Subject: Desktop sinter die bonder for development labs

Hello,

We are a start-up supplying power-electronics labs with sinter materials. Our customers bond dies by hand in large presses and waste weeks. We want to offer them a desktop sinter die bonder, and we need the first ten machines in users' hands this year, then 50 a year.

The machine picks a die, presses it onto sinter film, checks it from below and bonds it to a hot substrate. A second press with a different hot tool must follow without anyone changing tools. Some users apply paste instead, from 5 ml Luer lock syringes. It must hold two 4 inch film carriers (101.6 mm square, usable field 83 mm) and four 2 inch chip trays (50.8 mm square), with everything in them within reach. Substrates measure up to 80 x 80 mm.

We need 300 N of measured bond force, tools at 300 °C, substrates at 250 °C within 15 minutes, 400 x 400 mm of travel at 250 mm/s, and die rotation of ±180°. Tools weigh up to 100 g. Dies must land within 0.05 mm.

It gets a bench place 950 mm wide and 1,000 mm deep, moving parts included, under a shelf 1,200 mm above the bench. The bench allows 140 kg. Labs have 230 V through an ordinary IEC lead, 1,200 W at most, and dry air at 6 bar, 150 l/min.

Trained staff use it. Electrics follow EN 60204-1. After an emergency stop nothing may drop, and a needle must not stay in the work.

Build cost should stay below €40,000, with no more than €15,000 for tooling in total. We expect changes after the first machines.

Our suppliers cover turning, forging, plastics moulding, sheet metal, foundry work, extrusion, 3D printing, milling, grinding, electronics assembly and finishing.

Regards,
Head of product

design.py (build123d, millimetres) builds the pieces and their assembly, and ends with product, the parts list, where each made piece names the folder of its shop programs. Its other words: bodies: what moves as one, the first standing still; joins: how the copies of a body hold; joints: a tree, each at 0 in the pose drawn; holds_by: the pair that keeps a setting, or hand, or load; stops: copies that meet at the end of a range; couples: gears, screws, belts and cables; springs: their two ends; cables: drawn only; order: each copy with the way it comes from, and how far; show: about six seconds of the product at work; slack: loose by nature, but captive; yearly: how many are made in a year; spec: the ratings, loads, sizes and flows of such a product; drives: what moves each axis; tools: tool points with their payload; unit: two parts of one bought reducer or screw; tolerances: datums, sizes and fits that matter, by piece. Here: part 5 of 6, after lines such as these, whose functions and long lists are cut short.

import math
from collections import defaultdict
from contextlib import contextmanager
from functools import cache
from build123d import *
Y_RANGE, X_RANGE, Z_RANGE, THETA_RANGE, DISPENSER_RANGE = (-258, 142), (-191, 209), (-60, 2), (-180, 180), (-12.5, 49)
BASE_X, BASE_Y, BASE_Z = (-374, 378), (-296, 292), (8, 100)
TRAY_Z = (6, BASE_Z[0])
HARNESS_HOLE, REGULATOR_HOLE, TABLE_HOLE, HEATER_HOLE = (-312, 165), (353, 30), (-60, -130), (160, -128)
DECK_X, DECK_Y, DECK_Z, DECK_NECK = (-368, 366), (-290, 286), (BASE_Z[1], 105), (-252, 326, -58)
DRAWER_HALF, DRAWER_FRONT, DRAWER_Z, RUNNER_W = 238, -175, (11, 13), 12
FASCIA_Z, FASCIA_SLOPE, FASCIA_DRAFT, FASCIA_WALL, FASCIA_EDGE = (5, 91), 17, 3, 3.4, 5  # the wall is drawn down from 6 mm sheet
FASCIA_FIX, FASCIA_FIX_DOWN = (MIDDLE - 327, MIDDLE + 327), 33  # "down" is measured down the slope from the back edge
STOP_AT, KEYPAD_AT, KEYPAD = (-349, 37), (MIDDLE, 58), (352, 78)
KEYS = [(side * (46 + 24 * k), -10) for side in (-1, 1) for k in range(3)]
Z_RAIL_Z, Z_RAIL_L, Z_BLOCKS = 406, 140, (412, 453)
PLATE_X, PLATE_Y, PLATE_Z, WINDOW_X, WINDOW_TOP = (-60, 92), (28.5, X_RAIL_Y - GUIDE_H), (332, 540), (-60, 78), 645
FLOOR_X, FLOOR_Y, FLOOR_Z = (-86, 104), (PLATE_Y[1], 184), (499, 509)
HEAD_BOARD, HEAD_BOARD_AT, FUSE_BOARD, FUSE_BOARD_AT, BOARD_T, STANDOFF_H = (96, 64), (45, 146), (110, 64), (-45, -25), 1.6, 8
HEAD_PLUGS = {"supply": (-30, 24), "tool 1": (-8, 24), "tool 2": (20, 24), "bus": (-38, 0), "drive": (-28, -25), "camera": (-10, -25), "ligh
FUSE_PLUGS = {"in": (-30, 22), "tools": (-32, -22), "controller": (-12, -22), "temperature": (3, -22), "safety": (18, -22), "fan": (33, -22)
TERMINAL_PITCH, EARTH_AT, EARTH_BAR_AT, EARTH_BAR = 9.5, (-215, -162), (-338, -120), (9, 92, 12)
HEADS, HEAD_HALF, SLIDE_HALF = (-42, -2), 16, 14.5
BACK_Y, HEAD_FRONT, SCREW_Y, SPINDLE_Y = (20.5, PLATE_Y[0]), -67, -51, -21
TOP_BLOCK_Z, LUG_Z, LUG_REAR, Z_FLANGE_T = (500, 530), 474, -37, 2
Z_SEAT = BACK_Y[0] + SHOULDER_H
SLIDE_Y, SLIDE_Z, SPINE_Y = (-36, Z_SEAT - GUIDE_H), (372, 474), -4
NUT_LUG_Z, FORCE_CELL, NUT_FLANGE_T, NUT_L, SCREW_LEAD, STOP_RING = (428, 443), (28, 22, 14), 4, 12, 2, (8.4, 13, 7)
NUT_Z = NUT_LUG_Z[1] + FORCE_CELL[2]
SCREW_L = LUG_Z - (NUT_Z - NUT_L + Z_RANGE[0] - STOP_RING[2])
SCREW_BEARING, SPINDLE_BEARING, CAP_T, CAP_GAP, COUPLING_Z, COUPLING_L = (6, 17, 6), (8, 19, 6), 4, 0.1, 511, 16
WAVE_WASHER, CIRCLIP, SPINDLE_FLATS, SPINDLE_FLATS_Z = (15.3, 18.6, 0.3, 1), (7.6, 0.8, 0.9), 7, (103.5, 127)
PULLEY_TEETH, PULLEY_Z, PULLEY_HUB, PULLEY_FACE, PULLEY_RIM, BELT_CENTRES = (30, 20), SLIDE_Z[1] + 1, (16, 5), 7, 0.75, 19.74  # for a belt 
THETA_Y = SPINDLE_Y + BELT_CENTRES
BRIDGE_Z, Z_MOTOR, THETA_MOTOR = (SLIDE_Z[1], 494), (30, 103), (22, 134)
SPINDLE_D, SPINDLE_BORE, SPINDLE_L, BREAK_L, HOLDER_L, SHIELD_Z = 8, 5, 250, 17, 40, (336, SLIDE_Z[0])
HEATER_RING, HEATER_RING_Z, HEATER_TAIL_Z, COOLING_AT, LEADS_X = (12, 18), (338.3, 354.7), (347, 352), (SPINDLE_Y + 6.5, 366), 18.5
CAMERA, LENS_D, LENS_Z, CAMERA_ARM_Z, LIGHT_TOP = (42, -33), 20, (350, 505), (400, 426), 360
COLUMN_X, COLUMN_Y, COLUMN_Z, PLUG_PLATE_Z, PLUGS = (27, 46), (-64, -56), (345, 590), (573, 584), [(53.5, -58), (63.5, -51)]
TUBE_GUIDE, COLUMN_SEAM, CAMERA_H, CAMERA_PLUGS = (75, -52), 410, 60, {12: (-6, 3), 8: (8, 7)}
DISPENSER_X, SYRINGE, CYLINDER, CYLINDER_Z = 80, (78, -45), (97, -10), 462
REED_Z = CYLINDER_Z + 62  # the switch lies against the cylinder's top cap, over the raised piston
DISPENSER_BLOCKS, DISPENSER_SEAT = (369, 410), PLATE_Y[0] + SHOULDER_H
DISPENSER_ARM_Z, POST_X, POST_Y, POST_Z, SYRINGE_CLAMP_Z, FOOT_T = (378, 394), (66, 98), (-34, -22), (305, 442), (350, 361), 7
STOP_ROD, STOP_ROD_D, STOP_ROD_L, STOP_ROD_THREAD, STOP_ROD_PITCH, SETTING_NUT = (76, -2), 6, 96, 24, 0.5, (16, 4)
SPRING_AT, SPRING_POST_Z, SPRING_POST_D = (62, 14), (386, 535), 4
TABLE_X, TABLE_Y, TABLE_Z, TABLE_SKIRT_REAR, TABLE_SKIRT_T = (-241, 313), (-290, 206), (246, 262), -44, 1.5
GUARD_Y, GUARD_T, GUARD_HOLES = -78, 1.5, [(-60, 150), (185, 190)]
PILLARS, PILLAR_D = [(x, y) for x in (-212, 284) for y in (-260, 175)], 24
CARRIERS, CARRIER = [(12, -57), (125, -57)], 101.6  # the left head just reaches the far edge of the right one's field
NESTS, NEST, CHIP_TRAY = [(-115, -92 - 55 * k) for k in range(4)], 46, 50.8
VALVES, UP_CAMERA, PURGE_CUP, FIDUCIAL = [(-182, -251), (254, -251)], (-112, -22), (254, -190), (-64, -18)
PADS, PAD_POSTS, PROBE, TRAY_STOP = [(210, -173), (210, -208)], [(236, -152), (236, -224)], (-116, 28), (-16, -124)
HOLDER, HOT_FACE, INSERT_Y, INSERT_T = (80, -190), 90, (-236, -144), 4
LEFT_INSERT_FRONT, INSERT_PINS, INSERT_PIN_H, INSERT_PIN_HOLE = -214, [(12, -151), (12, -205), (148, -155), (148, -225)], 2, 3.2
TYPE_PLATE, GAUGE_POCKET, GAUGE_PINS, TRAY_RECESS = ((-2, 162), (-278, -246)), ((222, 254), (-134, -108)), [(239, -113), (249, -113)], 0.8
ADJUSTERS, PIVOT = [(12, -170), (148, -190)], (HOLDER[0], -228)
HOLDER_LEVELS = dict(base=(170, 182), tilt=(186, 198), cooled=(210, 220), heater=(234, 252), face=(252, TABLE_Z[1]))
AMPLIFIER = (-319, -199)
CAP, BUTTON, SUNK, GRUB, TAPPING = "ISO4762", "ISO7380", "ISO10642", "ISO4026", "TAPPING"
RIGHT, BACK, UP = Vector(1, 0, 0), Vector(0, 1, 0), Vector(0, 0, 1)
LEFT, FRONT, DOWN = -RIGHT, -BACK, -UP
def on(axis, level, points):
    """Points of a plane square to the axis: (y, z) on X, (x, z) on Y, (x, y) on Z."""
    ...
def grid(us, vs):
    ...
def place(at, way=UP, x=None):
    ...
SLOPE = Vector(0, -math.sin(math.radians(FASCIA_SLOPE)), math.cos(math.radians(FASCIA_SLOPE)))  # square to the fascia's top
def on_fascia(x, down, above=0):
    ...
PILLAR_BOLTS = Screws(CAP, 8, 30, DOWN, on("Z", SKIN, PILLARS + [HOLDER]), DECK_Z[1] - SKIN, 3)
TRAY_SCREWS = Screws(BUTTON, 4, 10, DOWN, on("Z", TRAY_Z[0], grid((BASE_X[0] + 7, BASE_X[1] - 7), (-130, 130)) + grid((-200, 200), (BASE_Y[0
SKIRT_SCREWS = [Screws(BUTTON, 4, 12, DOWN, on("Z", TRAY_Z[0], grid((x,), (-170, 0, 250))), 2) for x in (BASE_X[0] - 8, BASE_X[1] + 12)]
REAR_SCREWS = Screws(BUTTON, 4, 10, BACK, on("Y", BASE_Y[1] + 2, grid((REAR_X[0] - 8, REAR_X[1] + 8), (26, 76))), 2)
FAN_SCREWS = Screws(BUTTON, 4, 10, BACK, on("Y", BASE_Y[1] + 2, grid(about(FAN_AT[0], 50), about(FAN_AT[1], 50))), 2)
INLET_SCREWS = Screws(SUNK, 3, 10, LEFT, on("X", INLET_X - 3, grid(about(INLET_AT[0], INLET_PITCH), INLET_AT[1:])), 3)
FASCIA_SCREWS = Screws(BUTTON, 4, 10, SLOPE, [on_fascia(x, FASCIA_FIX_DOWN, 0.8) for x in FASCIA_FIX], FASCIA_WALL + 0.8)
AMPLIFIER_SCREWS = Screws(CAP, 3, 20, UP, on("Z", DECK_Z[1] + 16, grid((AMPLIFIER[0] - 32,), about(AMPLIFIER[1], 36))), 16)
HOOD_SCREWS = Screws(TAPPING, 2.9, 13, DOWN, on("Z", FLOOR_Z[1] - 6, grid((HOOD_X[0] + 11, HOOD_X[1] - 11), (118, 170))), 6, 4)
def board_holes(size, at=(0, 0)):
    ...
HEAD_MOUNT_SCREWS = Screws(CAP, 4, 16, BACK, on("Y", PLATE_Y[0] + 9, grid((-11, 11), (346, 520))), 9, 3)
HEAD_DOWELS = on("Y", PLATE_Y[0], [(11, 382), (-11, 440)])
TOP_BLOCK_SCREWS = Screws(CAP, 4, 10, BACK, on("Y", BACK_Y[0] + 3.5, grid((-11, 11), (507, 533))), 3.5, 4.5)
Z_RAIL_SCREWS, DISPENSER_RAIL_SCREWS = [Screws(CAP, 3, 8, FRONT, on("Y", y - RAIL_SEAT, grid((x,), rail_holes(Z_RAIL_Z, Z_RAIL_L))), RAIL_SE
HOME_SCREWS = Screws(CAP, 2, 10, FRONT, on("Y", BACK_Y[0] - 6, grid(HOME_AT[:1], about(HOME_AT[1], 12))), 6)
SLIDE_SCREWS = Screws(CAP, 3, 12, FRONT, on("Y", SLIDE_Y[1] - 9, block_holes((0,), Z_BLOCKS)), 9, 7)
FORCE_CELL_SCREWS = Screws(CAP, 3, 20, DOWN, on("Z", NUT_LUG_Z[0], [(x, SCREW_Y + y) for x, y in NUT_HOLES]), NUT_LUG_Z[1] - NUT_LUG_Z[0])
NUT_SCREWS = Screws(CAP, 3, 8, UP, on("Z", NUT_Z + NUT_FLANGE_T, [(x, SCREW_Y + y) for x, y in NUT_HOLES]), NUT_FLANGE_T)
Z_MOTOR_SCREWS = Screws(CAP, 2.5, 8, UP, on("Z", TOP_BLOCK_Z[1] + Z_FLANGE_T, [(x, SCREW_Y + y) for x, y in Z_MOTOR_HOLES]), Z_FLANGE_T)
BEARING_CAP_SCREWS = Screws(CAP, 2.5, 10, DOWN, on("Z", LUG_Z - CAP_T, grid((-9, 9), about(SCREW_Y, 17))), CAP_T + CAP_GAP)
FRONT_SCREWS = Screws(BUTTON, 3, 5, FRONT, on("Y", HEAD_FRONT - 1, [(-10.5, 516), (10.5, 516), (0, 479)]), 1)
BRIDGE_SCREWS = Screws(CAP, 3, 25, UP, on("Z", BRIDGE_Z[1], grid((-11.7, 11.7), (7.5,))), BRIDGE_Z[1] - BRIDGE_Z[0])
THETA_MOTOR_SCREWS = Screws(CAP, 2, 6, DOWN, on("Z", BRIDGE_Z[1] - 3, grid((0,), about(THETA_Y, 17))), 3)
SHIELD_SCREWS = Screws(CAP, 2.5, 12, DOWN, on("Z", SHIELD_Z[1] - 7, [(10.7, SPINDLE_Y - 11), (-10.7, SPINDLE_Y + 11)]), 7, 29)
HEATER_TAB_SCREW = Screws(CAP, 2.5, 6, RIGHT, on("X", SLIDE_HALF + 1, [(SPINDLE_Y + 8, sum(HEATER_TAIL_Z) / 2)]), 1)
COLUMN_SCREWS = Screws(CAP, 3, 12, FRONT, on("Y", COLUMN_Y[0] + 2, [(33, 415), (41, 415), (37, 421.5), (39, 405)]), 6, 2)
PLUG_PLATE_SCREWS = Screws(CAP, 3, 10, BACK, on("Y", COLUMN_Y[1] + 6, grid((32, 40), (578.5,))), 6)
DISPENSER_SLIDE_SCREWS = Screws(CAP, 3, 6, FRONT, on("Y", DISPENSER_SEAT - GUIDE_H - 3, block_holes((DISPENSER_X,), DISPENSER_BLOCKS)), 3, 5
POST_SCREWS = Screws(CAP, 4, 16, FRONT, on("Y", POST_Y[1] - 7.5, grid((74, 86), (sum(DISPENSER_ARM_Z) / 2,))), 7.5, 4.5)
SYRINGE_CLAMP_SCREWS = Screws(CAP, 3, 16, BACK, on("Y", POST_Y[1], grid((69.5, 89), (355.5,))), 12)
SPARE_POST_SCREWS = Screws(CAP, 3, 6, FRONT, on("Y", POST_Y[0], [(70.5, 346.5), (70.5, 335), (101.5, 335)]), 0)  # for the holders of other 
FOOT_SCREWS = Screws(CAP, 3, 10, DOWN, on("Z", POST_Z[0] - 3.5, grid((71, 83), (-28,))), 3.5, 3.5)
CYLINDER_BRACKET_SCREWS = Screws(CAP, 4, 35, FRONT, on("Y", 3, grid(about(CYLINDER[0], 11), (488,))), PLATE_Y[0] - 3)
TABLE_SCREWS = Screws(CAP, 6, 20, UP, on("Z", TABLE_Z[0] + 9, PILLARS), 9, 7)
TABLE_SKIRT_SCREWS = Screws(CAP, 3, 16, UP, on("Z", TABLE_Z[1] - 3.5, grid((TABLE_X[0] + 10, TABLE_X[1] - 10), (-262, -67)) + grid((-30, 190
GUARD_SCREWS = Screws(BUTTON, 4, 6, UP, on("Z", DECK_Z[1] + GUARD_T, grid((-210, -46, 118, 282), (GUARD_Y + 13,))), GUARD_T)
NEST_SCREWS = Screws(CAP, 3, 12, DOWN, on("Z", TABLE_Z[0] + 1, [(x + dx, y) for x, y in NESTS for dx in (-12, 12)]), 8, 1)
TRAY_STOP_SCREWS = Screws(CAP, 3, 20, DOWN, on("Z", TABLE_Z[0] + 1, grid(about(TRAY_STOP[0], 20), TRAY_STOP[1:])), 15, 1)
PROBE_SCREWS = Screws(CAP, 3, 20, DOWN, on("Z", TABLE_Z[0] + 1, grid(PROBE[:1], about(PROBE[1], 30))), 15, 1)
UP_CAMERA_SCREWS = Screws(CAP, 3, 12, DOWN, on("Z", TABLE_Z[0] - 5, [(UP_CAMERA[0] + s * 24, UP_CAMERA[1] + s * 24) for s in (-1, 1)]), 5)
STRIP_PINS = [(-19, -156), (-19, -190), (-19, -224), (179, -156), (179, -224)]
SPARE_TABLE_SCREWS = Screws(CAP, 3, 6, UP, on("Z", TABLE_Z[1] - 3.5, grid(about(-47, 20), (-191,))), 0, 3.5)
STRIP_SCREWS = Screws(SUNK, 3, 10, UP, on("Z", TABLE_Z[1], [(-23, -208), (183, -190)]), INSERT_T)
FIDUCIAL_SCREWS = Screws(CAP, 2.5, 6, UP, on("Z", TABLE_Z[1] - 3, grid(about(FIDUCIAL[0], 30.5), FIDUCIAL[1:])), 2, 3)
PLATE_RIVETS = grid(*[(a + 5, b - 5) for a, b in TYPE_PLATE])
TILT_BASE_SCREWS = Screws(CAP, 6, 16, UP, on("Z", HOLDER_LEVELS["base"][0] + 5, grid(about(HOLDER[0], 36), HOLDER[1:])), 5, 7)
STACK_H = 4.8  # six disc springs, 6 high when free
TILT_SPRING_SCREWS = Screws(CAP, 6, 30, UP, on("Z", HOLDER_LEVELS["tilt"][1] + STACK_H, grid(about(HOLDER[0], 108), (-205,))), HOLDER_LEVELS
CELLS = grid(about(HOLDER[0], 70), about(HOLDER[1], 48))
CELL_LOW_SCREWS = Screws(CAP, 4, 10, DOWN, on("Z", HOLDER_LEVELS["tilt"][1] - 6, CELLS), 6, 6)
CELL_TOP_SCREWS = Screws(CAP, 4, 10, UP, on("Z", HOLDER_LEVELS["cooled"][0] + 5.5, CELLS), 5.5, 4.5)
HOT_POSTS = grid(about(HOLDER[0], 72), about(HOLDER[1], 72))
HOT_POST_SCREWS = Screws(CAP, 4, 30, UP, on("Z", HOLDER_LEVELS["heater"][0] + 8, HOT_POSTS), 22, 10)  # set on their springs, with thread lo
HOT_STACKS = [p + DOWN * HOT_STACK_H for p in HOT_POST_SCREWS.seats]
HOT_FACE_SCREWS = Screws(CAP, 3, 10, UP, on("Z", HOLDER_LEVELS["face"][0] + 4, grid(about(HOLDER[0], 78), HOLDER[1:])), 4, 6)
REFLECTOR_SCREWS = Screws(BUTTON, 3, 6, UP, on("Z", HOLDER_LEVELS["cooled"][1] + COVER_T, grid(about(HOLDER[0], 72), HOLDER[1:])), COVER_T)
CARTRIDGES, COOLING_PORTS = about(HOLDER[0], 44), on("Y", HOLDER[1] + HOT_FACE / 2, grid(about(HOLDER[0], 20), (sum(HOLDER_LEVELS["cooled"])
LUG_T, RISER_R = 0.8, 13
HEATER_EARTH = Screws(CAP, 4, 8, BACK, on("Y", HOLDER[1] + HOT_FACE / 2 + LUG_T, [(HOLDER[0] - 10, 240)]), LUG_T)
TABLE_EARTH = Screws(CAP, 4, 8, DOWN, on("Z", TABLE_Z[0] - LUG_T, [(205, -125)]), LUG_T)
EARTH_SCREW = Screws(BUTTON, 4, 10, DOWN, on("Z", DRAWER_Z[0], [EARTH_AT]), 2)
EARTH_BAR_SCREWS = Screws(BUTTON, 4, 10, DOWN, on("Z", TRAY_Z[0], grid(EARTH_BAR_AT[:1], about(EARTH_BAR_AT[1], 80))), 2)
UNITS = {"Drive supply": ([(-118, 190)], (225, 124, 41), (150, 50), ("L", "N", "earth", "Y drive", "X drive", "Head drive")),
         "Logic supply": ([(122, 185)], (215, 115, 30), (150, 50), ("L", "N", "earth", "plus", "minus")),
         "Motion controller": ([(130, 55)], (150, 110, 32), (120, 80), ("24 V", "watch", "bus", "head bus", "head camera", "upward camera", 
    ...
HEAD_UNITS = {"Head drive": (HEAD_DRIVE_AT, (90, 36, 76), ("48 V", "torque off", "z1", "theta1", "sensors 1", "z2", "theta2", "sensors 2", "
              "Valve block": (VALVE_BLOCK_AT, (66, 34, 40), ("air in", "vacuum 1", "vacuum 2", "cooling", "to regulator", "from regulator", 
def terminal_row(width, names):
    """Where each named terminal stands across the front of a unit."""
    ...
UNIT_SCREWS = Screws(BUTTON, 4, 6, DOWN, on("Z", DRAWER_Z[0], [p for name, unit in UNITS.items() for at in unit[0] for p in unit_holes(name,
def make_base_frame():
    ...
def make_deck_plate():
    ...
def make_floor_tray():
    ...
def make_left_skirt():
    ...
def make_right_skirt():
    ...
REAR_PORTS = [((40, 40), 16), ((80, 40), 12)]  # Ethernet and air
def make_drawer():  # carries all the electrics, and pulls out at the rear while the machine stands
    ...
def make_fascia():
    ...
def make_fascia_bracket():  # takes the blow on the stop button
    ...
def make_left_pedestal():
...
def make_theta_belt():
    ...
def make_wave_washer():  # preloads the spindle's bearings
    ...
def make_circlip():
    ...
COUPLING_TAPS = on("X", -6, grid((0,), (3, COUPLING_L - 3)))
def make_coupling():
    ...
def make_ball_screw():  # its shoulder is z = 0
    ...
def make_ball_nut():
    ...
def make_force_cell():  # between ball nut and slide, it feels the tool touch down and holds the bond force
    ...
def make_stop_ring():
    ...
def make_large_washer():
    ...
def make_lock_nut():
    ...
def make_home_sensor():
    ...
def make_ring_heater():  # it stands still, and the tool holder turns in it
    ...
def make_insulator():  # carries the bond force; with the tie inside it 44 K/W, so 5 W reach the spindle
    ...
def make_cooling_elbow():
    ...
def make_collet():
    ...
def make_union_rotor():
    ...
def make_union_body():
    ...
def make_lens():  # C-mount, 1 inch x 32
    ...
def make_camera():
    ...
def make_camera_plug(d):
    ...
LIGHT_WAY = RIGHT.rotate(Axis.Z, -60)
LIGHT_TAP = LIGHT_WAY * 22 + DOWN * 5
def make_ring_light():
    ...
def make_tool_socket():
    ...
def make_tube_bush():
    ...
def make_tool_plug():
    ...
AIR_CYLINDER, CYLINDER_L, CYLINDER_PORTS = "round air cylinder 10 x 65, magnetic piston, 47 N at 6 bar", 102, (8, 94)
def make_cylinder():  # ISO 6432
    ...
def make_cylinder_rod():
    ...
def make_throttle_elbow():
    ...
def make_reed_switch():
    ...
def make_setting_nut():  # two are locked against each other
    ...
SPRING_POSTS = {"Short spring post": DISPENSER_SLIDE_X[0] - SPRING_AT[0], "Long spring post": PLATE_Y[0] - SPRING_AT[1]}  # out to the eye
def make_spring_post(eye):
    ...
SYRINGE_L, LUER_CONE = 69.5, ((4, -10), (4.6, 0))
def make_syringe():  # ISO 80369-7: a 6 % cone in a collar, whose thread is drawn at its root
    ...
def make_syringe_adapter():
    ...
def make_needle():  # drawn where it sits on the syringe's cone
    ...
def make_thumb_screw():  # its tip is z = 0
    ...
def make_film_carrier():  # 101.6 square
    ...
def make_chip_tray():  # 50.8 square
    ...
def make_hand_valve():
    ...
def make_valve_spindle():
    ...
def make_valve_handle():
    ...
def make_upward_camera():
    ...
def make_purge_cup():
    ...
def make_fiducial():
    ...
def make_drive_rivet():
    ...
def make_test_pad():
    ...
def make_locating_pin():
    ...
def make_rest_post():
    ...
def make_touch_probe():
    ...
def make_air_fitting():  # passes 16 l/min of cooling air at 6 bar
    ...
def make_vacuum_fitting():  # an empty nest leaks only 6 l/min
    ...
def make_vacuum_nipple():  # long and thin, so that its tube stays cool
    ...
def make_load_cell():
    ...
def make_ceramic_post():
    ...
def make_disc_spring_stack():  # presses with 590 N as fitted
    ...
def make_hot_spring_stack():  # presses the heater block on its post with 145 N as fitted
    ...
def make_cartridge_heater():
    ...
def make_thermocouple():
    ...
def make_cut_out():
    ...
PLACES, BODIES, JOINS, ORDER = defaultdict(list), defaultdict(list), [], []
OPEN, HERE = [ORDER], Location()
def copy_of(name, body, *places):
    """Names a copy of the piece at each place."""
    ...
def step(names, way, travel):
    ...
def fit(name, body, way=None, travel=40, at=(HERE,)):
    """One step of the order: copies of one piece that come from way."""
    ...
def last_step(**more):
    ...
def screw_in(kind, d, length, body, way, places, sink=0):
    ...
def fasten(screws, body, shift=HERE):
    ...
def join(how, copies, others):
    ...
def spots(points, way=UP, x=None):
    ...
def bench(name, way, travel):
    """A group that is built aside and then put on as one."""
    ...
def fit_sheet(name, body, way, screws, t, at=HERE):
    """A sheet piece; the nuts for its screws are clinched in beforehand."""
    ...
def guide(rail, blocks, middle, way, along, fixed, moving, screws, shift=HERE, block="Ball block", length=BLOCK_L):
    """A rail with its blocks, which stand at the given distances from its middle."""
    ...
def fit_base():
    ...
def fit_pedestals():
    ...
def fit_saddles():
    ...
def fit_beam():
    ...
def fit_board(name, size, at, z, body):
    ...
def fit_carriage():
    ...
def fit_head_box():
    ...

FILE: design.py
def fit_bond_head(n):
    """Head n is built on the bench and screwed on from behind."""
    head, slide, spindle, rotor, pulley_ = Pos(HEADS[n - 1], 0, 0), f"slide {n}", f"spindle {n}", f"screw {n}", f"pulley {n}"
    on_spindle, on_screw, on_motor = [lambda z, y=y: head * Pos(0, y, z) for y in (SPINDLE_Y, SCREW_Y, THETA_Y)]
    holder_at, screw_end, upper_bearing = on_spindle(SLIDE_Z[0] - BREAK_L - HOLDER_L), LUG_Z - SCREW_L, SLIDE_Z[1] - SPINDLE_BEARING[2]
    set_screw = lambda body, at, length: screw_in(GRUB, 3, length, body, Plane(at).z_dir, [at], 12)

    def bearing(name, z, outer, inner, way, where):
        return step(copy_of(name + " outer", outer, where(z)) + copy_of(name + " inner", inner, where(z)), way, 50)

    join("press", fit("Dowel 5", "carriage", FRONT, 20, [head * place(p + BACK * 6, FRONT) for p in HEAD_DOWELS]), ["Carriage plate-1"])
    with bench(f"bond head {n}", FRONT, 40):
        fit("Head back", "carriage", at=[head])
        guide("Z rail", [z - Z_RAIL_Z for z in Z_BLOCKS], (0, Z_SEAT, Z_RAIL_Z), FRONT, UP, "carriage", slide, Z_RAIL_SCREWS, head)
        fit("Home sensor", "carriage", FRONT, at=[head])
        fasten(HOME_SCREWS, "carriage", head)
        fit("Head slide", slide, FRONT, at=[head])
        fasten(SLIDE_SCREWS, slide, head)
        bearing("Spindle bearing", SLIDE_Z[0], slide, spindle, DOWN, on_spindle)
        fit("Wave washer", slide, UP, at=[on_spindle(upper_bearing - WAVE_WASHER[3])])
        bearing("Spindle bearing", upper_bearing, slide, spindle, UP, on_spindle)
        with bench(f"spindle {n}", DOWN, 270):
            fit("Heat break", spindle, at=[on_spindle(SLIDE_Z[0])])
            fit("Spindle", spindle, UP, at=[on_spindle(SLIDE_Z[0])])
        fit("Circlip", spindle, UP, 160, [on_spindle(SLIDE_Z[1])])
        fit("Spindle pulley", spindle, UP, 160, [on_spindle(PULLEY_Z)])
        set_screw(spindle, on_spindle(PULLEY_Z) * place((SPINDLE_FLATS / 2 + 4, 0, PULLEY_SCREW_Z), RIGHT), 4)
        with bench(f"hot tool {n}", DOWN, 40):
            fit("Tool holder", spindle, at=[holder_at])
            fit("Ring heater", slide, UP, at=[head])
            fit("Insulator", spindle, UP, at=[on_spindle(SLIDE_Z[0] - BREAK_L)])
            fit("Collet", spindle, DOWN, at=[holder_at])
            set_screw(spindle, holder_at * place((0, -COLLET_FLAT - 6, COLLET_SCREW_Z), FRONT), 6)
        fit("Heat shield", slide, DOWN, 70, [head])
        fasten(SHIELD_SCREWS, slide, head)
        fasten(HEATER_TAB_SCREW, slide, head)
        fit("Cooling elbow", slide, RIGHT, 15, [head * place((SLIDE_HALF, *COOLING_AT), RIGHT, BACK)])
        with bench(f"theta drive {n}", UP, 160):
            fit("Motor bridge", slide, at=[head])
            step(copy_of("Theta motor", slide, on_motor(BRIDGE_Z[1])) + copy_of("Theta motor shaft", pulley_, on_motor(BRIDGE_Z[1]) * Rot(0, 0, 90)), UP, 30)
            fasten(THETA_MOTOR_SCREWS, slide, head)
            fit("Motor pulley", pulley_, DOWN, at=[on_motor(PULLEY_Z) * Rot(0, 0, 90)])
            set_screw(pulley_, on_motor(PULLEY_Z) * place((0, THETA_SHAFT_FLAT + 5, PULLEY_SCREW_Z), BACK), 5)
        fit("Theta belt", slide, at=[on_spindle(PULLEY_Z + PULLEY_HUB[1] + PULLEY_RIM + (PULLEY_FACE - BELT_W) / 2)])
        last_step(in_place="wound")
        fasten(BRIDGE_SCREWS, slide, head)
        with bench(f"Z drive {n}", UP, 270):
            fit("Top block", "carriage", at=[head])
            for k in (1, 0):
                bearing("Screw bearing", LUG_Z + k * SCREW_BEARING[2], "carriage", rotor, DOWN, on_screw)
            with bench(f"upper stop {n}", DOWN, 20):
                cap = fit("Bearing cap", "carriage", at=[head])
                join("glue", fit("Stop ring", "carriage", DOWN, 10, [on_screw(LUG_Z - CAP_T - STOP_RING[2])]), cap)
            fasten(BEARING_CAP_SCREWS, "carriage", head)
            with bench(f"ball screw {n}", DOWN, 50):
                step(copy_of("Ball screw", rotor, on_screw(LUG_Z)) + copy_of("Ball nut", slide, on_screw(NUT_Z)), None, 0)
                fit("Force cell", slide, DOWN, 90, [on_screw(NUT_LUG_Z[1])])
                fasten(NUT_SCREWS, slide, head)
                with bench(f"lower stop {n}", DOWN, 20):
                    washer = fit("Large washer", rotor, at=[on_screw(screw_end - 1)])
                    join("glue", fit("Stop ring", rotor, UP, 10, [on_screw(screw_end)]), washer)
                screw_in(CAP, 4, 8, rotor, DOWN, [on_screw(screw_end - 1) * place((0, 0, 0), DOWN)])
            fit("Lock nut", rotor, UP, 60, [on_screw(LUG_Z + 2 * SCREW_BEARING[2])])
            with bench(f"Z motor {n}", UP, 40):
                step(copy_of("Z motor", "carriage", on_screw(TOP_BLOCK_Z[1])) + copy_of("Z motor shaft", rotor, on_screw(TOP_BLOCK_Z[1])), None, 0)
                fit("Coupling", rotor, DOWN, at=[on_screw(COUPLING_Z)])
                set_screw(rotor, on_screw(COUPLING_Z) * place(COUPLING_TAPS[1], LEFT), 4)
            fasten(Z_MOTOR_SCREWS, "carriage", head)
            set_screw(rotor, on_screw(COUPLING_Z) * place(COUPLING_TAPS[0], LEFT), 4)
        fasten(TOP_BLOCK_SCREWS, "carriage", head)
        fasten(FORCE_CELL_SCREWS, slide, head)
        union = on_spindle(SLIDE_Z[0] + SPINDLE_L)
        step(copy_of("Union rotor", spindle, union) + copy_of("Union body", f"union {n}", union), UP, 40)
        fit("Head front", "carriage", FRONT, at=[head])
        fasten(FRONT_SCREWS, "carriage", head)
    fasten(HEAD_MOUNT_SCREWS, "carriage", head)


def fit_camera():
    fit("Lens", "carriage", UP, 90, [Pos(*CAMERA, 0)])
    screw_in(GRUB, 4, 4, "carriage", RIGHT, spots(on("X", CAMERA[0] + LENS_D / 2 + 4, grid(CAMERA[1:], LENS_SCREW_Z)), RIGHT))
    fit("Camera", "carriage", UP, at=[Pos(*CAMERA, LENS_Z[1])])
    for name, (d, at) in zip(("Data plug", "Trigger plug"), CAMERA_PLUGS.items()):
        fit(name, "carriage", UP, 15, [Pos(*CAMERA, LENS_Z[1]) * Pos(*at, CAMERA_H)])
    fit("Ring light", "carriage", DOWN, 20, [Pos(*CAMERA, LIGHT_TOP)])
    screw_in(GRUB, 3, 12, "carriage", LIGHT_WAY, [Pos(*CAMERA, LIGHT_TOP) * place(LIGHT_TAP - LIGHT_WAY * 0.02, LIGHT_WAY)])
    with bench("column", FRONT, 60):
        fit("Column", "carriage")
        fit("Plug plate", "carriage", BACK)
        fasten(PLUG_PLATE_SCREWS, "carriage")
        join("snap", fit("Tube bush", "carriage", UP, at=[Pos(*TUBE_GUIDE, PLUG_PLATE_Z[1])]), ["Plug plate-1"])
        fit("Tool socket", "carriage", UP, at=spots(on("Z", PLUG_PLATE_Z[1], PLUGS)))
        join("press", fit("Tool plug", "carriage", DOWN, at=spots(on("Z", PLUG_PLATE_Z[0], PLUGS))), ["Tool socket-1", "Tool socket-2"])  # they latch by their own sleeves
    fasten(COLUMN_SCREWS, "carriage")


def fit_dispenser():
    guide("Z rail", [z - Z_RAIL_Z for z in DISPENSER_BLOCKS], (DISPENSER_X, DISPENSER_SEAT, Z_RAIL_Z), FRONT, UP, "carriage", "dispenser", DISPENSER_RAIL_SCREWS)
    with bench("dispenser slide", FRONT, 60):
        slide = fit("Dispenser slide", "dispenser")
        fit("Short spring post", "dispenser", LEFT, 10, [place((DISPENSER_SLIDE_X[0], SPRING_AT[1], SPRING_POST_Z[0]), LEFT, BACK)])
        join("glue", fit("Stop ring", "dispenser", UP, 10, [Pos(*STOP_ROD, DISPENSER_ARM_Z[1])]), slide)
    fasten(DISPENSER_SLIDE_SCREWS, "dispenser")
    fit("Long spring post", "carriage", FRONT, 10, [place((SPRING_AT[0], PLATE_Y[0], SPRING_POST_Z[1]), FRONT, RIGHT)])
    fit("Return spring", "carriage", FRONT, 60, [Pos(*SPRING_AT, SPRING_POST_Z[0] + SPRING_POST_D / 2)])
    fit("Cylinder bracket", "carriage", FRONT)
    fasten(CYLINDER_BRACKET_SCREWS, "carriage")
    fit("Stop rod", "dispenser", UP, 90, [Pos(*STOP_ROD, DISPENSER_ARM_Z[1])])
    for k in range(2):
        fit("Setting nut", "dispenser", UP, 30, [Pos(*STOP_ROD, CYLINDER_Z - DISPENSER_RANGE[0] + k * SETTING_NUT[1])])
    with bench("cylinder", UP, 90):
        step(copy_of("Cylinder", "carriage", Pos(*CYLINDER, CYLINDER_Z)) + copy_of("Cylinder rod", "dispenser", Pos(*CYLINDER, DISPENSER_ARM_Z[1] - 10)), None, 0)
        fit("Nut M4", "dispenser", DOWN, at=[Pos(*CYLINDER, DISPENSER_ARM_Z[1])])
    for z, x in zip(CYLINDER_PORTS, (BACK, FRONT)):
        fit("Throttle elbow", "carriage", RIGHT, at=[place((CYLINDER[0] + 7.5, CYLINDER[1], CYLINDER_Z + z), RIGHT, x)])
    join("snap", fit("Reed switch", "carriage", FRONT, 20, [Pos(*CYLINDER, REED_Z)]), ["Cylinder-1"])
    with bench("syringe holder", FRONT, 40):
        fit("Dispenser post", "dispenser")
        fit("Syringe clamp", "dispenser", FRONT)
        fasten(SYRINGE_CLAMP_SCREWS, "dispenser")
        fit("Syringe foot", "dispenser", DOWN)
        fasten(FOOT_SCREWS, "dispenser")
        fasten(SPARE_POST_SCREWS, "dispenser")
    fasten(POST_SCREWS, "dispenser")
    syringe = Pos(*SYRINGE, SYRINGE_Z)
    with bench("syringe", UP, 75):
        fit("Syringe", "dispenser", at=[syringe])
        join("press", fit("Syringe adapter", "dispenser", UP, 25, [syringe * Pos(0, 0, SYRINGE_L + 2)]), ["Syringe-1"])  # a bayonet with an O-ring
        last_step(turn={"at": [*SYRINGE, SYRINGE_Z], "axis": list(UP), "angle": 90})
    join("press", fit("Needle", "dispenser", DOWN, 10, [syringe]), ["Syringe-1"])  # a Luer taper with its lock thread
    screw_in(GRUB, 3, 5, "dispenser", LEFT, [place((SYRINGE[0] - SYRINGE_D / 2 - 5, SYRINGE[1], sum(SYRINGE_CLAMP_Z) / 2), LEFT)])
    fit("Thumb screw", "dispenser", FRONT, at=[place((SYRINGE[0], SYRINGE[1] - LUER_D / 2, THUMB_SCREW_Z), FRONT)])


def fit_head_cover():
    with bench("head cover", UP, 200):
        fit("Head cover", "carriage")
        join("snap", fit("Entry plug", "carriage", HOOD_REAR, at=[place(HOOD_PLUG_AT, HOOD_REAR)]), ["Head cover-1"])
    fasten(HOOD_SCREWS, "carriage")

def fit_holder():
    level, rear = HOLDER_LEVELS, HOLDER[1] + HOT_FACE / 2
    for name, at in (("Table grommet", TABLE_HOLE), ("Heater grommet", HEATER_HOLE)):
        join("snap", fit(name, "frame", UP, at=[Pos(*at, DECK_Z[1])]), ["Deck plate-1"])
    fit("Table pillar", "frame", UP, at=spots(on("Z", DECK_Z[1], PILLARS)))
    fit("Holder pillar", "frame", UP, at=[Pos(*HOLDER, DECK_Z[1])])
    fasten(PILLAR_BOLTS, "frame")
    fit("Tilt base", "frame", UP)
    fasten(TILT_BASE_SCREWS, "frame")
    fit("Pivot ball", "frame", UP, at=[Pos(*PIVOT, (level["base"][1] + level["tilt"][0]) / 2)])
    with bench("force stage", UP, 30):
        fit("Tilt plate", "frame")
        screw_in(GRUB, 6, 16, "frame", UP, spots(on("Z", level["base"][1] + 16, ADJUSTERS)))
        fit("Load cell", "frame", UP, at=spots(on("Z", level["tilt"][1], CELLS)))
        fasten(CELL_LOW_SCREWS, "frame")
    fit("Disc spring stack", "frame", UP, at=spots([p + DOWN * STACK_H for p in TILT_SPRING_SCREWS.seats]))
    fasten(TILT_SPRING_SCREWS, "frame")
    fit("Cooled plate", "frame", UP)
    fasten(CELL_TOP_SCREWS, "frame")
    fit("Air fitting", "frame", BACK, at=spots(COOLING_PORTS, BACK))
    fit("Reflector", "frame", UP)
    fasten(REFLECTOR_SCREWS, "frame")
    fit("Ceramic post", "frame", UP, at=spots(on("Z", level["cooled"][1], HOT_POSTS)))
    with bench("heater", UP, 30):
        fit("Heater block", "frame")
        fit("Cartridge heater", "frame", BACK, 90, spots(on("Y", rear, grid(CARTRIDGES, (sum(level["heater"]) / 2,))), BACK))
        screw_in(GRUB, 3, 5, "frame", DOWN, spots(on("Z", level["heater"][0], grid(CARTRIDGES, (rear - 6,))), DOWN))
        fit("Thermocouple", "frame", BACK, at=[place(THERMOCOUPLE, BACK)])
        screw_in(GRUB, 3, 12, "frame", DOWN, [place(THERMOCOUPLE + FRONT * 6 + DOWN * (1.5 + 12), DOWN)])
        fit("Vacuum nipple", "frame", DOWN, at=spots(on("Z", level["heater"][0], [HOLDER]), DOWN))
        fit("Earth lug", "frame", BACK, at=spots(HEATER_EARTH.mouths, BACK, DOWN))
        fasten(HEATER_EARTH, "frame")
        fit("Cut-out", "frame", DOWN, at=spots(on("Z", level["heater"][0], [CUT_OUT]), DOWN))
    fit("Hot spring stack", "frame", UP, at=spots(HOT_STACKS))
    fasten(HOT_POST_SCREWS, "frame")
    fit("Vacuum plate", "frame", UP)
    fasten(HOT_FACE_SCREWS, "frame")
    fit("Heater guard", "frame", UP)
    fasten(GUARD_SCREWS, "frame")
    join("snap", fit("Small grommet", "frame", BACK, at=spots(on("Y", GUARD_Y + GUARD_T, GUARD_HOLES), BACK)), ["Heater guard-1"])


def fit_table():
    z0, z1 = TABLE_Z
    with bench("table", UP, 140):
        fit("Table top", "frame")
        nests = fit("Tray nest", "frame", UP, at=spots(on("Z", z1 - 7, NESTS), UP, RIGHT))
        fasten(NEST_SCREWS, "frame")
        join("rests", fit("Purge cup", "frame", UP, 20, [Pos(*PURGE_CUP, z1 - 12)]), ["Table top-1"])
        for name, screws, way in (("Tray stop", TRAY_STOP_SCREWS, UP), ("Touch probe", PROBE_SCREWS, UP), ("Fiducial", FIDUCIAL_SCREWS, UP), ("Upward camera", UP_CAMERA_SCREWS, DOWN)):
            fit(name, "frame", way)
            fasten(screws, "frame")
        fit("Vacuum fitting", "frame", DOWN, at=spots(on("Z", z0, CARRIERS + NESTS), DOWN))
        fit("Earth lug", "frame", DOWN, at=spots(TABLE_EARTH.mouths, DOWN, LEFT))
        fasten(TABLE_EARTH, "frame")
        valves = [place((*at, z0), UP, x) for at, x in zip(VALVES, (LEFT, RIGHT))]
        for n, at in enumerate(valves, 1):
            step(copy_of("Hand valve", "frame", at) + copy_of("Valve spindle", f"valve {n}", at), DOWN, 40)
            fit("Panel nut M12", "frame", UP, at=[at * Pos(0, 0, z1 - z0 - 4)])
            join("press", fit("Valve handle", f"valve {n}", UP, at=[at]), [f"Valve spindle-{n}"])
        fit("Left pin strip", "frame", UP)
        fit("Right pin strip", "frame", UP)
        fasten(STRIP_SCREWS, "frame")
        fasten(SPARE_TABLE_SCREWS, "frame")
        join("press", fit("Dowel 3", "frame", UP, 20, spots(on("Z", z1 - INSERT_T + INSERT_PIN_H - 8, INSERT_PINS))) + fit("Dowel 4", "frame", UP, 20, spots(on("Z", z1 - 11, GAUGE_PINS))), ["Table top-1"])
        fit("Type plate", "frame", UP)
        join("press", fit("Drive rivet", "frame", UP, 10, spots(on("Z", z1, PLATE_RIVETS))), ["Table top-1"])
        fit("Locating pin", "frame", UP, at=spots(on("Z", z1, STRIP_PINS)))
        fit("Rest post", "frame", UP, at=spots(on("Z", z1, PAD_POSTS)))
        fit_sheet("Table skirt", "frame", DOWN, TABLE_SKIRT_SCREWS, TABLE_SKIRT_T)
        fasten(TABLE_SKIRT_SCREWS, "frame")
    fasten(TABLE_SCREWS, "frame")
    for name, at in (("Left insert", [HERE]), ("Right insert", [HERE]), ("Film carrier", spots(on("Z", z1 - 0.5, CARRIERS), UP, RIGHT))):
        join("rests", fit(name, "frame", UP, 20, at), ["Table top-1"])
    join("glue", fit("Test pad", "frame", UP, 20, spots(on("Z", z1 - 2, PADS))), ["Table top-1"])
    join("rests", fit("Chip tray", "frame", UP, 20, spots(on("Z", z1 - 7 + NEST_T - TRAY_RECESS, NESTS[::3]), UP, RIGHT)), nests[::3])


def fit_floor():
    """The base is closed underneath while it can still be turned over."""
    with bench("floor tray", DOWN, 70):
        tray_ = fit("Floor tray", "frame")
        join("glue", fit("Runner", "frame", UP, at=[Pos(side * (DRAWER_HALF - RUNNER_W / 2 + 2), 0, 0) for side in (-1, 1)]), tray_)
        fit("Earth bar", "frame", UP, at=[Pos(*EARTH_BAR_AT, TRAY_Z[1])])
        fasten(EARTH_BAR_SCREWS, "frame")
    fasten(TRAY_SCREWS, "frame")
    for name, way, screws in zip(("Left skirt", "Right skirt"), (LEFT, RIGHT), SKIRT_SCREWS):
        fit(name, "frame", way)
        fasten(screws, "frame")
    fit("Mains inlet", "frame", LEFT)
    fasten(INLET_SCREWS, "frame")


def fit_drawer():
    with bench("drawer", BACK, 480):
        drawer = fit("Drawer", "frame")
        join("press", fit("Clinch standoff", "frame", DOWN, at=spots(on("Z", DRAWER_Z[0], board_holes(FUSE_BOARD, FUSE_BOARD_AT)))), drawer)
        fit_board("Fuse board", FUSE_BOARD, FUSE_BOARD_AT, DRAWER_Z[0] + STANDOFF_H, "frame")
        fit("Fan", "frame", FRONT)
        fasten(FAN_SCREWS, "frame")
        for name, (at, d) in zip(("Ethernet socket", "Air inlet"), REAR_PORTS):
            fit(name, "frame", BACK, at=spots(on("Y", BASE_Y[1] + 2, [at]), BACK))
            fit(f"Panel nut M{d}", "frame", FRONT, at=spots(on("Y", BASE_Y[1], [at]), FRONT))
        for name, (places, *_) in UNITS.items():
            fit(name, "frame", UP, at=[Pos(*at, DRAWER_Z[1]) for at in places])
        fasten(UNIT_SCREWS, "frame")
        fasten(EARTH_SCREW, "frame")
        fit("Earth lug", "frame", UP, at=[Pos(*EARTH_AT, DRAWER_Z[1])])
        fit("Nut M4", "frame", UP, at=[Pos(*EARTH_AT, DRAWER_Z[1] + LUG_T)])
    fasten(REAR_SCREWS, "frame")


def fit_fascia():
    stop, keypad = place(on_fascia(*STOP_AT), SLOPE, RIGHT), place(on_fascia(*KEYPAD_AT), SLOPE, RIGHT)
    with bench("fascia", UP, 100):
        fit("Fascia", "frame")
        step(copy_of("Stop collar", "frame", stop) + copy_of("Stop head", "stop button", stop), SLOPE, 30)
        fit("Stop nut", "frame", -SLOPE, 20, [stop * Pos(0, 0, -FASCIA_WALL - 6)])
        fit("Stop contacts", "frame", -SLOPE, 20, [stop])
        join("glue", step(copy_of("Keypad", "frame", keypad) + copy_of("Key", "frame", *[keypad * Pos(*at) for at in KEYS]), SLOPE, 20)[:1], ["Fascia-1"])
    fit("Washer M4", "frame", SLOPE, at=spots([on_fascia(x, FASCIA_FIX_DOWN) for x in FASCIA_FIX], SLOPE))
    fasten(FASCIA_SCREWS, "frame")
    lid = Pos(*AMPLIFIER, AMPLIFIER_TOP)
    face = copy_of("Amplifier display", "frame", lid) + copy_of("Amplifier key", "frame", *[lid * Pos(-19, 13 * (k - 1.5)) for k in range(4)])
    # display and keys come bonded to their unit
    join("glue", face, step(copy_of("Amplifier", "frame") + copy_of("Amplifier gland", "frame", place(AMPLIFIER_GLAND, FRONT)) + face, UP, 40)[:1])
    fasten(AMPLIFIER_SCREWS, "frame")


def copies(name, piece):
    return [at * piece for at in PLACES[name]]


fit_base()
fit_pedestals()
fit_saddles()
fit_holder()
fit_floor()
fit_table()
fit_beam()
fit_carriage()
fit_bond_head(1)
fit_bond_head(2)
fit_head_box()
fit_dispenser()
fit_camera()
fit_head_cover()
fit_drawer()
fit_fascia()

if __name__ == "__main__":
    assembly = Compound(children=[
        *copies("Base frame", make_base_frame()),  # Base frame
        *copies("Foot", make_foot()),  # Foot
        *copies("Earth lug", make_earth_lug()),  # Earth lug
        *copies("Harness grommet", make_harness_grommet()),  # Harness grommet
        *copies("Deck plate", make_deck_plate()),  # Deck plate
        *copies("Dowel 8", make_dowel(8, 24)),  # Dowel 8
        *copies("Diamond pin", make_diamond_pin()),  # Diamond pin
        *copies("Fascia bracket", make_fascia_bracket()),  # Fascia bracket
        *copies("Clinch nut M4", make_clinch_nut(4)),  # Clinch nut M4
        *copies("Drawer", make_drawer()),  # Drawer
        *copies("Fan", make_fan()),  # Fan
        *copies("Ethernet socket", make_ethernet_socket()),  # Ethernet socket
        *copies("Panel nut M16", make_nut(*NUTS["Panel nut M16"])),  # Panel nut M16
        *copies("Air inlet", make_air_inlet()),  # Air inlet
        *copies("Panel nut M12", make_nut(*NUTS["Panel nut M12"])),  # Panel nut M12
        *copies("Left pedestal", make_left_pedestal()),  # Left pedestal
        *copies("Connector panel", make_connector_panel()),  # Connector panel
        *copies("Reset button", make_reset_button()),  # Reset button
        *copies("Vacuum throttle", make_vacuum_throttle()),  # Vacuum throttle
        *copies("Thin nut M6", make_nut(*NUTS["Thin nut M6"])),  # Thin nut M6
        *copies("Cable gland", make_cable_gland()),  # Cable gland
        *copies("Blank plug", make_blank_plug()),  # Blank plug
        *copies("Panel LED", make_panel_led()),  # Panel LED
        *copies("Thermocouple socket", make_thermocouple_socket()),  # Thermocouple socket
        *copies("Green lamp", make_green_lamp()),  # Green lamp
        *copies("Buffer", make_buffer()),  # Buffer
        *copies("Hose elbow", make_hose_elbow()),  # Hose elbow
        *copies("Hose bracket", make_hose_bracket()),  # Hose bracket
        *copies("Hose clamp", make_hose_clamp()),  # Hose clamp
        *copies("Hose tie", make_hose_tie()),  # Hose tie
        *copies("Right pedestal", make_right_pedestal()),  # Right pedestal
        *copies("Regulator", make_regulator()),  # Regulator
        *copies("Left rail", make_rail(RAILS["Left rail"])),  # Left rail
        *copies("Long ball block", make_long_ball_block()),  # Long ball block
        *copies("Ball block", make_ball_block()),  # Ball block
        *copies("Right rail", make_rail(RAILS["Right rail"])),  # Right rail
        *copies("Y magnet track", make_y_magnet_track()),  # Y magnet track
        *copies("Y track cover", make_y_track_cover()),  # Y track cover
        *copies("Scale tape", make_scale_tape()),  # Scale tape
        *copies("Left saddle", make_left_saddle()),  # Left saddle
        *copies("Motor coil", make_motor_coil()),  # Motor coil
        *copies("Read head spacer", make_read_head_spacer()),  # Read head spacer
        *copies("Read head", make_read_head()),  # Read head
        *copies("Cable arm", make_cable_arm()),  # Cable arm
        *copies("Buffer block", make_buffer_block()),  # Buffer block
        *copies("Tall buffer", make_tall_buffer()),  # Tall buffer
        *copies("Left side cover", make_left_side_cover()),  # Left side cover
        *copies("Right side cover", make_right_side_cover()),  # Right side cover
        *copies("Right saddle", make_right_saddle()),  # Right saddle
        *copies("Leaf plate", make_leaf_plate()),  # Leaf plate
        *copies("Dowel 4", make_dowel(4, 10)),  # Dowel 4
        *copies("Table grommet", make_table_grommet()),  # Table grommet
        *copies("Heater grommet", make_heater_grommet()),  # Heater grommet
        *copies("Table pillar", make_table_pillar()),  # Table pillar
        *copies("Holder pillar", make_holder_pillar()),  # Holder pillar
        *copies("Tilt base", make_tilt_base()),  # Tilt base
        *copies("Pivot ball", Sphere(PIVOT_BALL / 2)),  # Pivot ball
        *copies("Tilt plate", make_tilt_plate()),  # Tilt plate
        *copies("Load cell", make_load_cell()),  # Load cell
        *copies("Disc spring stack", make_disc_spring_stack()),  # Disc spring stack
        *copies("Cooled plate", make_cooled_plate()),  # Cooled plate
        *copies("Air fitting", make_air_fitting()),  # Air fitting
        *copies("Reflector", make_reflector()),  # Reflector
        *copies("Ceramic post", make_ceramic_post()),  # Ceramic post
        *copies("Heater block", make_heater_block()),  # Heater block
        *copies("Cartridge heater", make_cartridge_heater()),  # Cartridge heater
        *copies("Thermocouple", make_thermocouple()),  # Thermocouple
        *copies("Vacuum nipple", make_vacuum_nipple()),  # Vacuum nipple
        *copies("Cut-out", make_cut_out()),  # Cut-out
        *copies("Hot spring stack", make_hot_spring_stack()),  # Hot spring stack
        *copies("Vacuum plate", make_vacuum_plate()),  # Vacuum plate
        *copies("Heater guard", make_heater_guard()),  # Heater guard
        *copies("Small grommet", make_small_grommet()),  # Small grommet
        *copies("Table top", make_table_top()),  # Table top
        *copies("Tray nest", make_tray_nest()),  # Tray nest
        *copies("Purge cup", make_purge_cup()),  # Purge cup
        *copies("Tray stop", make_tray_stop()),  # Tray stop
        *copies("Touch probe", make_touch_probe()),  # Touch probe
        *copies("Upward camera", make_upward_camera()),  # Upward camera
        *copies("Vacuum fitting", make_vacuum_fitting()),  # Vacuum fitting
        *copies("Hand valve", make_hand_valve()),  # Hand valve
        *copies("Valve spindle", make_valve_spindle()),  # Valve spindle
        *copies("Valve handle", make_valve_handle()),  # Valve handle
        *copies("Left pin strip", make_left_pin_strip()),  # Left pin strip
        *copies("Right pin strip", make_right_pin_strip()),  # Right pin strip
        *copies("Dowel 3", make_dowel(3, 8)),  # Dowel 3
        *copies("Type plate", make_type_plate()),  # Type plate
        *copies("Drive rivet", make_drive_rivet()),  # Drive rivet
        *copies("Locating pin", make_locating_pin()),  # Locating pin
        *copies("Rest post", make_rest_post()),  # Rest post
        *copies("Table skirt", make_table_skirt()),  # Table skirt
        *copies("Clinch nut M3", make_clinch_nut(3)),  # Clinch nut M3
        *copies("Left insert", make_left_insert()),  # Left insert
        *copies("Right insert", make_right_insert()),  # Right insert
        *copies("Film carrier", make_film_carrier()),  # Film carrier
        *copies("Fiducial", make_fiducial()),  # Fiducial
        *copies("Test pad", make_test_pad()),  # Test pad
        *copies("Chip tray", make_chip_tray()),  # Chip tray
        *copies("Beam", make_beam()),  # Beam
        *copies("X magnet track", make_x_magnet_track()),  # X magnet track
        *copies("X track cover", make_x_track_cover()),  # X track cover
        *copies("X rail", make_rail(RAILS["X rail"])),  # X rail
        *copies("Dowel 5 long", make_dowel(5, 24)),  # Dowel 5 long
        *copies("Left end cover", make_left_end_cover()),  # Left end cover
        *copies("Right end cover", make_right_end_cover()),  # Right end cover
        *copies("Carriage plate", make_carriage_plate()),  # Carriage plate
        *copies("Striker", make_striker()),  # Striker
        *copies("Read head arm", make_read_head_arm()),  # Read head arm
        *copies("Camera holder", make_camera_holder()),  # Camera holder
        *copies("Dowel 5", make_dowel(5, 12)),  # Dowel 5
        *copies("Head back", make_head_back()),  # Head back
        *copies("Z rail", make_rail(RAILS["Z rail"])),  # Z rail
        *copies("Home sensor", make_home_sensor()),  # Home sensor
        *copies("Head slide", make_head_slide()),  # Head slide
        *copies("Spindle bearing outer", make_bearing_outer("Spindle bearing")),  # Spindle bearing outer
        *copies("Spindle bearing inner", make_bearing_inner("Spindle bearing")),  # Spindle bearing inner
        *copies("Wave washer", make_wave_washer()),  # Wave washer
        *copies("Circlip", make_circlip()),  # Circlip
        *copies("Insulator", make_insulator()),  # Insulator
        *copies("Heat break", make_heat_break()),  # Heat break
        *copies("Spindle", make_spindle()),  # Spindle
        *copies("Spindle pulley", make_spindle_pulley()),  # Spindle pulley
        *copies("Cooling elbow", make_cooling_elbow()),  # Cooling elbow
        *copies("Heat shield", make_heat_shield()),  # Heat shield
        *copies("Tool holder", make_tool_holder()),  # Tool holder
        *copies("Ring heater", make_ring_heater()),  # Ring heater
        *copies("Collet", make_collet()),  # Collet
        *copies("Motor bridge", make_motor_bridge()),  # Motor bridge
        *copies("Theta motor", make_theta_motor()),  # Theta motor
        *copies("Theta motor shaft", make_theta_motor_shaft()),  # Theta motor shaft
        *copies("Motor pulley", make_motor_pulley()),  # Motor pulley
        *copies("Theta belt", make_theta_belt()),  # Theta belt
        *copies("Top block", make_top_block()),  # Top block
        *copies("Z motor", make_z_motor()),  # Z motor
        *copies("Z motor shaft", make_z_motor_shaft()),  # Z motor shaft
        *copies("Coupling", make_coupling()),  # Coupling
        *copies("Ball screw", make_ball_screw()),  # Ball screw
        *copies("Ball nut", make_ball_nut()),  # Ball nut
        *copies("Force cell", make_force_cell()),  # Force cell
        *copies("Large washer", make_large_washer()),  # Large washer
        *copies("Stop ring", make_stop_ring()),  # Stop ring
        *copies("Screw bearing outer", make_bearing_outer("Screw bearing")),  # Screw bearing outer
        *copies("Screw bearing inner", make_bearing_inner("Screw bearing")),  # Screw bearing inner
        *copies("Lock nut", make_lock_nut()),  # Lock nut
        *copies("Bearing cap", make_bearing_cap()),  # Bearing cap
        *copies("Union rotor", make_union_rotor()),  # Union rotor
        *copies("Union body", make_union_body()),  # Union body
        *copies("Head front", make_head_front()),  # Head front
        *copies("Box floor", make_box_floor()),  # Box floor
        *copies("Head drive", make_head_drive()),  # Head drive
        *copies("Valve block", make_valve_block()),  # Valve block
        *copies("Paste regulator", make_paste_regulator()),  # Paste regulator
        *copies("Standoff", make_standoff()),  # Standoff
        *copies("Head board", make_head_board()),  # Head board
        *copies("Hose mast", make_hose_mast()),  # Hose mast
        *copies("Conduit fitting", make_conduit_fitting()),  # Conduit fitting
        *copies("Conduit nut", make_nut(*NUTS["Conduit nut"])),  # Conduit nut
        *copies("Box front", make_box_front()),  # Box front
        *copies("Lead grommet", make_lead_grommet()),  # Lead grommet
        *copies("Dispenser slide", make_dispenser_slide()),  # Dispenser slide
        *copies("Short spring post", make_spring_post(SPRING_POSTS["Short spring post"])),  # Short spring post
        *copies("Long spring post", make_spring_post(SPRING_POSTS["Long spring post"])),  # Long spring post
        *copies("Return spring", make_return_spring()),  # Return spring
        *copies("Cylinder bracket", make_cylinder_bracket()),  # Cylinder bracket
        *copies("Stop rod", make_stop_rod()),  # Stop rod
        *copies("Setting nut", make_setting_nut()),  # Setting nut
        *copies("Cylinder", make_cylinder()),  # Cylinder
        *copies("Cylinder rod", make_cylinder_rod()),  # Cylinder rod
        *copies("Nut M4", make_nut(*NUTS["Nut M4"])),  # Nut M4
        *copies("Throttle elbow", make_throttle_elbow()),  # Throttle elbow
        *copies("Reed switch", make_reed_switch()),  # Reed switch
        *copies("Dispenser post", make_dispenser_post()),  # Dispenser post
        *copies("Syringe clamp", make_syringe_clamp()),  # Syringe clamp
        *copies("Syringe foot", make_syringe_foot()),  # Syringe foot
        *copies("Syringe", make_syringe()),  # Syringe
        *copies("Syringe adapter", make_syringe_adapter()),  # Syringe adapter
        *copies("Needle", make_needle()),  # Needle
        *copies("Thumb screw", make_thumb_screw()),  # Thumb screw
        *copies("Lens", make_lens()),  # Lens
        *copies("Camera", make_camera()),  # Camera
        *copies("Data plug", make_camera_plug(12)),  # Data plug
        *copies("Trigger plug", make_camera_plug(8)),  # Trigger plug
        *copies("Ring light", make_ring_light()),  # Ring light
        *copies("Column", make_column()),  # Column
        *copies("Plug plate", make_plug_plate()),  # Plug plate
        *copies("Tube bush", make_tube_bush()),  # Tube bush
        *copies("Tool socket", make_tool_socket()),  # Tool socket
        *copies("Tool plug", make_tool_plug()),  # Tool plug
        *copies("Head cover", make_head_cover()),  # Head cover
        *copies("Entry plug", make_entry_plug()),  # Entry plug
        *copies("Floor tray", make_floor_tray()),  # Floor tray
        *copies("Runner", make_runner()),  # Runner
        *copies("Earth bar", make_earth_bar()),  # Earth bar
        *copies("Clinch standoff", make_ring(3, 4.2, STANDOFF_H)),  # Clinch standoff
        *copies("Fuse board", make_fuse_board()),  # Fuse board
        *copies("Safety relay", make_unit("Safety relay")),  # Safety relay
        *copies("Contactor", make_unit("Contactor")),  # Contactor
        *copies("Drive supply", make_unit("Drive supply")),  # Drive supply
        *copies("Logic supply", make_unit("Logic supply")),  # Logic supply
        *copies("Motion controller", make_unit("Motion controller")),  # Motion controller
        *copies("Y drive", make_unit("Y drive")),  # Y drive
        *copies("X drive", make_unit("X drive")),  # X drive
        *copies("Temperature controller", make_unit("Temperature controller")),  # Temperature controller
        *copies("Solid state relay", make_unit("Solid state relay")),  # Solid state relay
        *copies("Vacuum generator", make_unit("Vacuum generator")),  # Vacuum generator
        *copies("Left skirt", make_left_skirt()),  # Left skirt
        *copies("Right skirt", make_right_skirt()),  # Right skirt
        *copies("Mains inlet", make_mains_inlet()),  # Mains inlet
        *copies("Fascia", make_fascia()),  # Fascia
        *copies("Stop collar", make_stop_collar()),  # Stop collar
        *copies("Stop head", make_stop_head()),  # Stop head
        *copies("Stop nut", make_stop_nut()),  # Stop nut
        *copies("Stop contacts", make_stop_contacts()),  # Stop contacts
        *copies("Keypad", make_keypad()),  # Keypad
        *copies("Key", make_key()),  # Key
        *copies("Washer M4", make_ring(4.3, 9, 0.8)),  # Washer M4
        *copies("Amplifier display", make_amplifier_display()),  # Amplifier display
        *copies("Amplifier key", make_amplifier_key()),  # Amplifier key
        *copies("Amplifier", make_amplifier()),  # Amplifier
        *copies("Amplifier gland", make_amplifier_gland()),  # Amplifier gland
        *copies("Button screw M3x5", make_screw(BUTTON, 3, 5)),  # Button screw M3x5
        *copies("Button screw M3x6", make_screw(BUTTON, 3, 6)),  # Button screw M3x6
        *copies("Button screw M3x8", make_screw(BUTTON, 3, 8)),  # Button screw M3x8
        *copies("Button screw M3x10", make_screw(BUTTON, 3, 10)),  # Button screw M3x10
        *copies("Button screw M4x6", make_screw(BUTTON, 4, 6)),  # Button screw M4x6
        *copies("Button screw M4x8", make_screw(BUTTON, 4, 8)),  # Button screw M4x8
        *copies("Button screw M4x10", make_screw(BUTTON, 4, 10)),  # Button screw M4x10
        *copies("Button screw M4x12", make_screw(BUTTON, 4, 12)),  # Button screw M4x12
        *copies("Cap screw M2x6", make_screw(CAP, 2, 6)),  # Cap screw M2x6
        *copies("Cap screw M2x10", make_screw(CAP, 2, 10)),  # Cap screw M2x10
        *copies("Cap screw M2.5x5", make_screw(CAP, 2.5, 5)),  # Cap screw M2.5x5
        *copies("Cap screw M2.5x6", make_screw(CAP, 2.5, 6)),  # Cap screw M2.5x6
        *copies("Cap screw M2.5x8", make_screw(CAP, 2.5, 8)),  # Cap screw M2.5x8
        *copies("Cap screw M2.5x10", make_screw(CAP, 2.5, 10)),  # Cap screw M2.5x10
        *copies("Cap screw M2.5x12", make_screw(CAP, 2.5, 12)),  # Cap screw M2.5x12
        *copies("Cap screw M3x6", make_screw(CAP, 3, 6)),  # Cap screw M3x6
        *copies("Cap screw M3x8", make_screw(CAP, 3, 8)),  # Cap screw M3x8
        *copies("Cap screw M3x10", make_screw(CAP, 3, 10)),  # Cap screw M3x10
        *copies("Cap screw M3x12", make_screw(CAP, 3, 12)),  # Cap screw M3x12
        *copies("Cap screw M3x16", make_screw(CAP, 3, 16)),  # Cap screw M3x16
        *copies("Cap screw M3x20", make_screw(CAP, 3, 20)),  # Cap screw M3x20
        *copies("Cap screw M3x25", make_screw(CAP, 3, 25)),  # Cap screw M3x25
        *copies("Cap screw M3x35", make_screw(CAP, 3, 35)),  # Cap screw M3x35
        *copies("Cap screw M4x8", make_screw(CAP, 4, 8)),  # Cap screw M4x8
        *copies("Cap screw M4x10", make_screw(CAP, 4, 10)),  # Cap screw M4x10
        *copies("Cap screw M4x12", make_screw(CAP, 4, 12)),  # Cap screw M4x12
        *copies("Cap screw M4x16", make_screw(CAP, 4, 16)),  # Cap screw M4x16
        *copies("Cap screw M4x20", make_screw(CAP, 4, 20)),  # Cap screw M4x20

        *copies("Cap screw M4x30", make_screw(CAP, 4, 30)),  # Cap screw M4x30
        *copies("Cap screw M4x35", make_screw(CAP, 4, 35)),  # Cap screw M4x35
        *copies("Cap screw M6x16", make_screw(CAP, 6, 16)),  # Cap screw M6x16
        *copies("Cap screw M6x20", make_screw(CAP, 6, 20)),  # Cap screw M6x20
        *copies("Cap screw M6x30", make_screw(CAP, 6, 30)),  # Cap screw M6x30
        *copies("Cap screw M8x25", make_screw(CAP, 8, 25)),  # Cap screw M8x25
        *copies("Cap screw M8x30", make_screw(CAP, 8, 30)),  # Cap screw M8x30
        *copies("Countersunk screw M3x10", make_screw(SUNK, 3, 10)),  # Countersunk screw M3x10
        *copies("Countersunk screw M6x12", make_screw(SUNK, 6, 12)),  # Countersunk screw M6x12
        *copies("Set screw M3x4", make_screw(GRUB, 3, 4)),  # Set screw M3x4
        *copies("Set screw M3x5", make_screw(GRUB, 3, 5)),  # Set screw M3x5
        *copies("Set screw M3x6", make_screw(GRUB, 3, 6)),  # Set screw M3x6
        *copies("Set screw M3x12", make_screw(GRUB, 3, 12)),  # Set screw M3x12
        *copies("Set screw M4x4", make_screw(GRUB, 4, 4)),  # Set screw M4x4
        *copies("Set screw M6x16", make_screw(GRUB, 6, 16)),  # Set screw M6x16
        *copies("Tapping screw 2.9x13", make_screw(TAPPING, 2.9, 13)),  # Tapping screw 2.9x13
    ])


# ======================================================================== cables and tubes
def cable(d, finish, *way, bend=3.3):
    """A cable along the corners of its way, rounded to bend diameters where there is room; a body's name holds for the corners after it."""
    body, corners = "frame", []
    for item in way:
        body = item if isinstance(item, str) else body
        corners += [] if isinstance(item, str) else [(body, Vector(item))]
    legs = [b - a for (_, a), (_, b) in zip(corners, corners[1:])]
    cuts = [0, *(bend * d * math.tan(math.radians(a.get_angle(b)) / 2) for a, b in zip(legs, legs[1:])), 0]
    room = [min(1, leg.length / (a + b + 1e-9)) for leg, a, b in zip(legs, cuts, cuts[1:])]
    through = [(*corners[0], legs[0])]
    for (body, at), a, b, cut, share in zip(corners[1:], legs, legs[1:], cuts[1:], map(min, room, room[1:])):
        through += [(body, at - a.normalized() * cut * share, a), (body, at + b.normalized() * cut * share, b)]
    through.append((*corners[-1], legs[-1]))
    kept = [p for p, before in zip(through, [None] + through) if not before or (p[1] - before[1]).length > 0.5]
    return {"d": d, "finish": finish, "through": [[body, [round(v, 2) for v in at], [round(v, 3) for v in leg.normalized()]] for body, at, leg in kept]}


def rising(x, y, z, level):
    return [(x, y, z), (x, y, level)]


LOOM, MAINS, BOX_LOOM = 60, 56, 619  # heights at which low-voltage leads and mains cross the base, and leads the head box


def terminal(name, label, level=LOOM, copy=0):
    """From a terminal of a unit in the drawer up to the loom."""
    places, (width, depth, height), _, labels = UNITS[name]
    return rising(places[copy][0] + terminal_row(width, labels)[label], places[copy][1] - depth / 2 + 6, DRAWER_Z[1] + height / 2 + 8, level)


def mains(name, label, copy=0):
    return terminal(name, label, MAINS, copy)


def fuse_plug(name, pin=0):
    x, y = FUSE_PLUGS[name]
    return rising(FUSE_BOARD_AT[0] + x + 2.5 * pin, FUSE_BOARD_AT[1] + y, DRAWER_Z[0] + STANDOFF_H + BOARD_T, LOOM)


def earth_way(name):
    return rising(EARTH_BAR_AT[0], EARTH_BAR_AT[1] + EARTH_BAR_WAYS[name], TRAY_Z[1] + EARTH_BAR[2] - 4, MAINS)


def off_drawer(way, lane=-272):
    """Over the drawer's front edge into a rolling loop beside it, which lets the drawer out by 400."""
    x, z = math.copysign(DRAWER_HALF - 23, lane), way[-1][2]
    return [*way, (x, DRAWER_FRONT - 3, z), (x, -222, z), (lane, -222, z), (lane, 55, z)]


def forward(way):
    """From the end of the loop to the front of the base."""
    return [*off_drawer(way), (-312, 55, LOOM), (-312, -190, LOOM)]


def mains_loop(way):
    return [*off_drawer(way, -292), (-345, 55, MAINS)]


def head_plug(name, level=BOX_LOOM):
    x, y = HEAD_PLUGS[name]
    return rising(HEAD_BOARD_AT[0] + x, HEAD_BOARD_AT[1] + y, FLOOR_Z[1] + STANDOFF_H + BOARD_T, level)


def head_port(name, label, level):
    (x, y), (width, depth, height), labels = HEAD_UNITS[name]
    return rising(x + terminal_row(width, labels)[label], y - depth / 2 + 6, FLOOR_Z[1] + height / 2 + 8, level)


def drive_plug(label, level=BOX_LOOM):
    return head_port("Head drive", label, level)


def valve_port(label, level=BOX_LOOM):
    return head_port("Valve block", label, level)
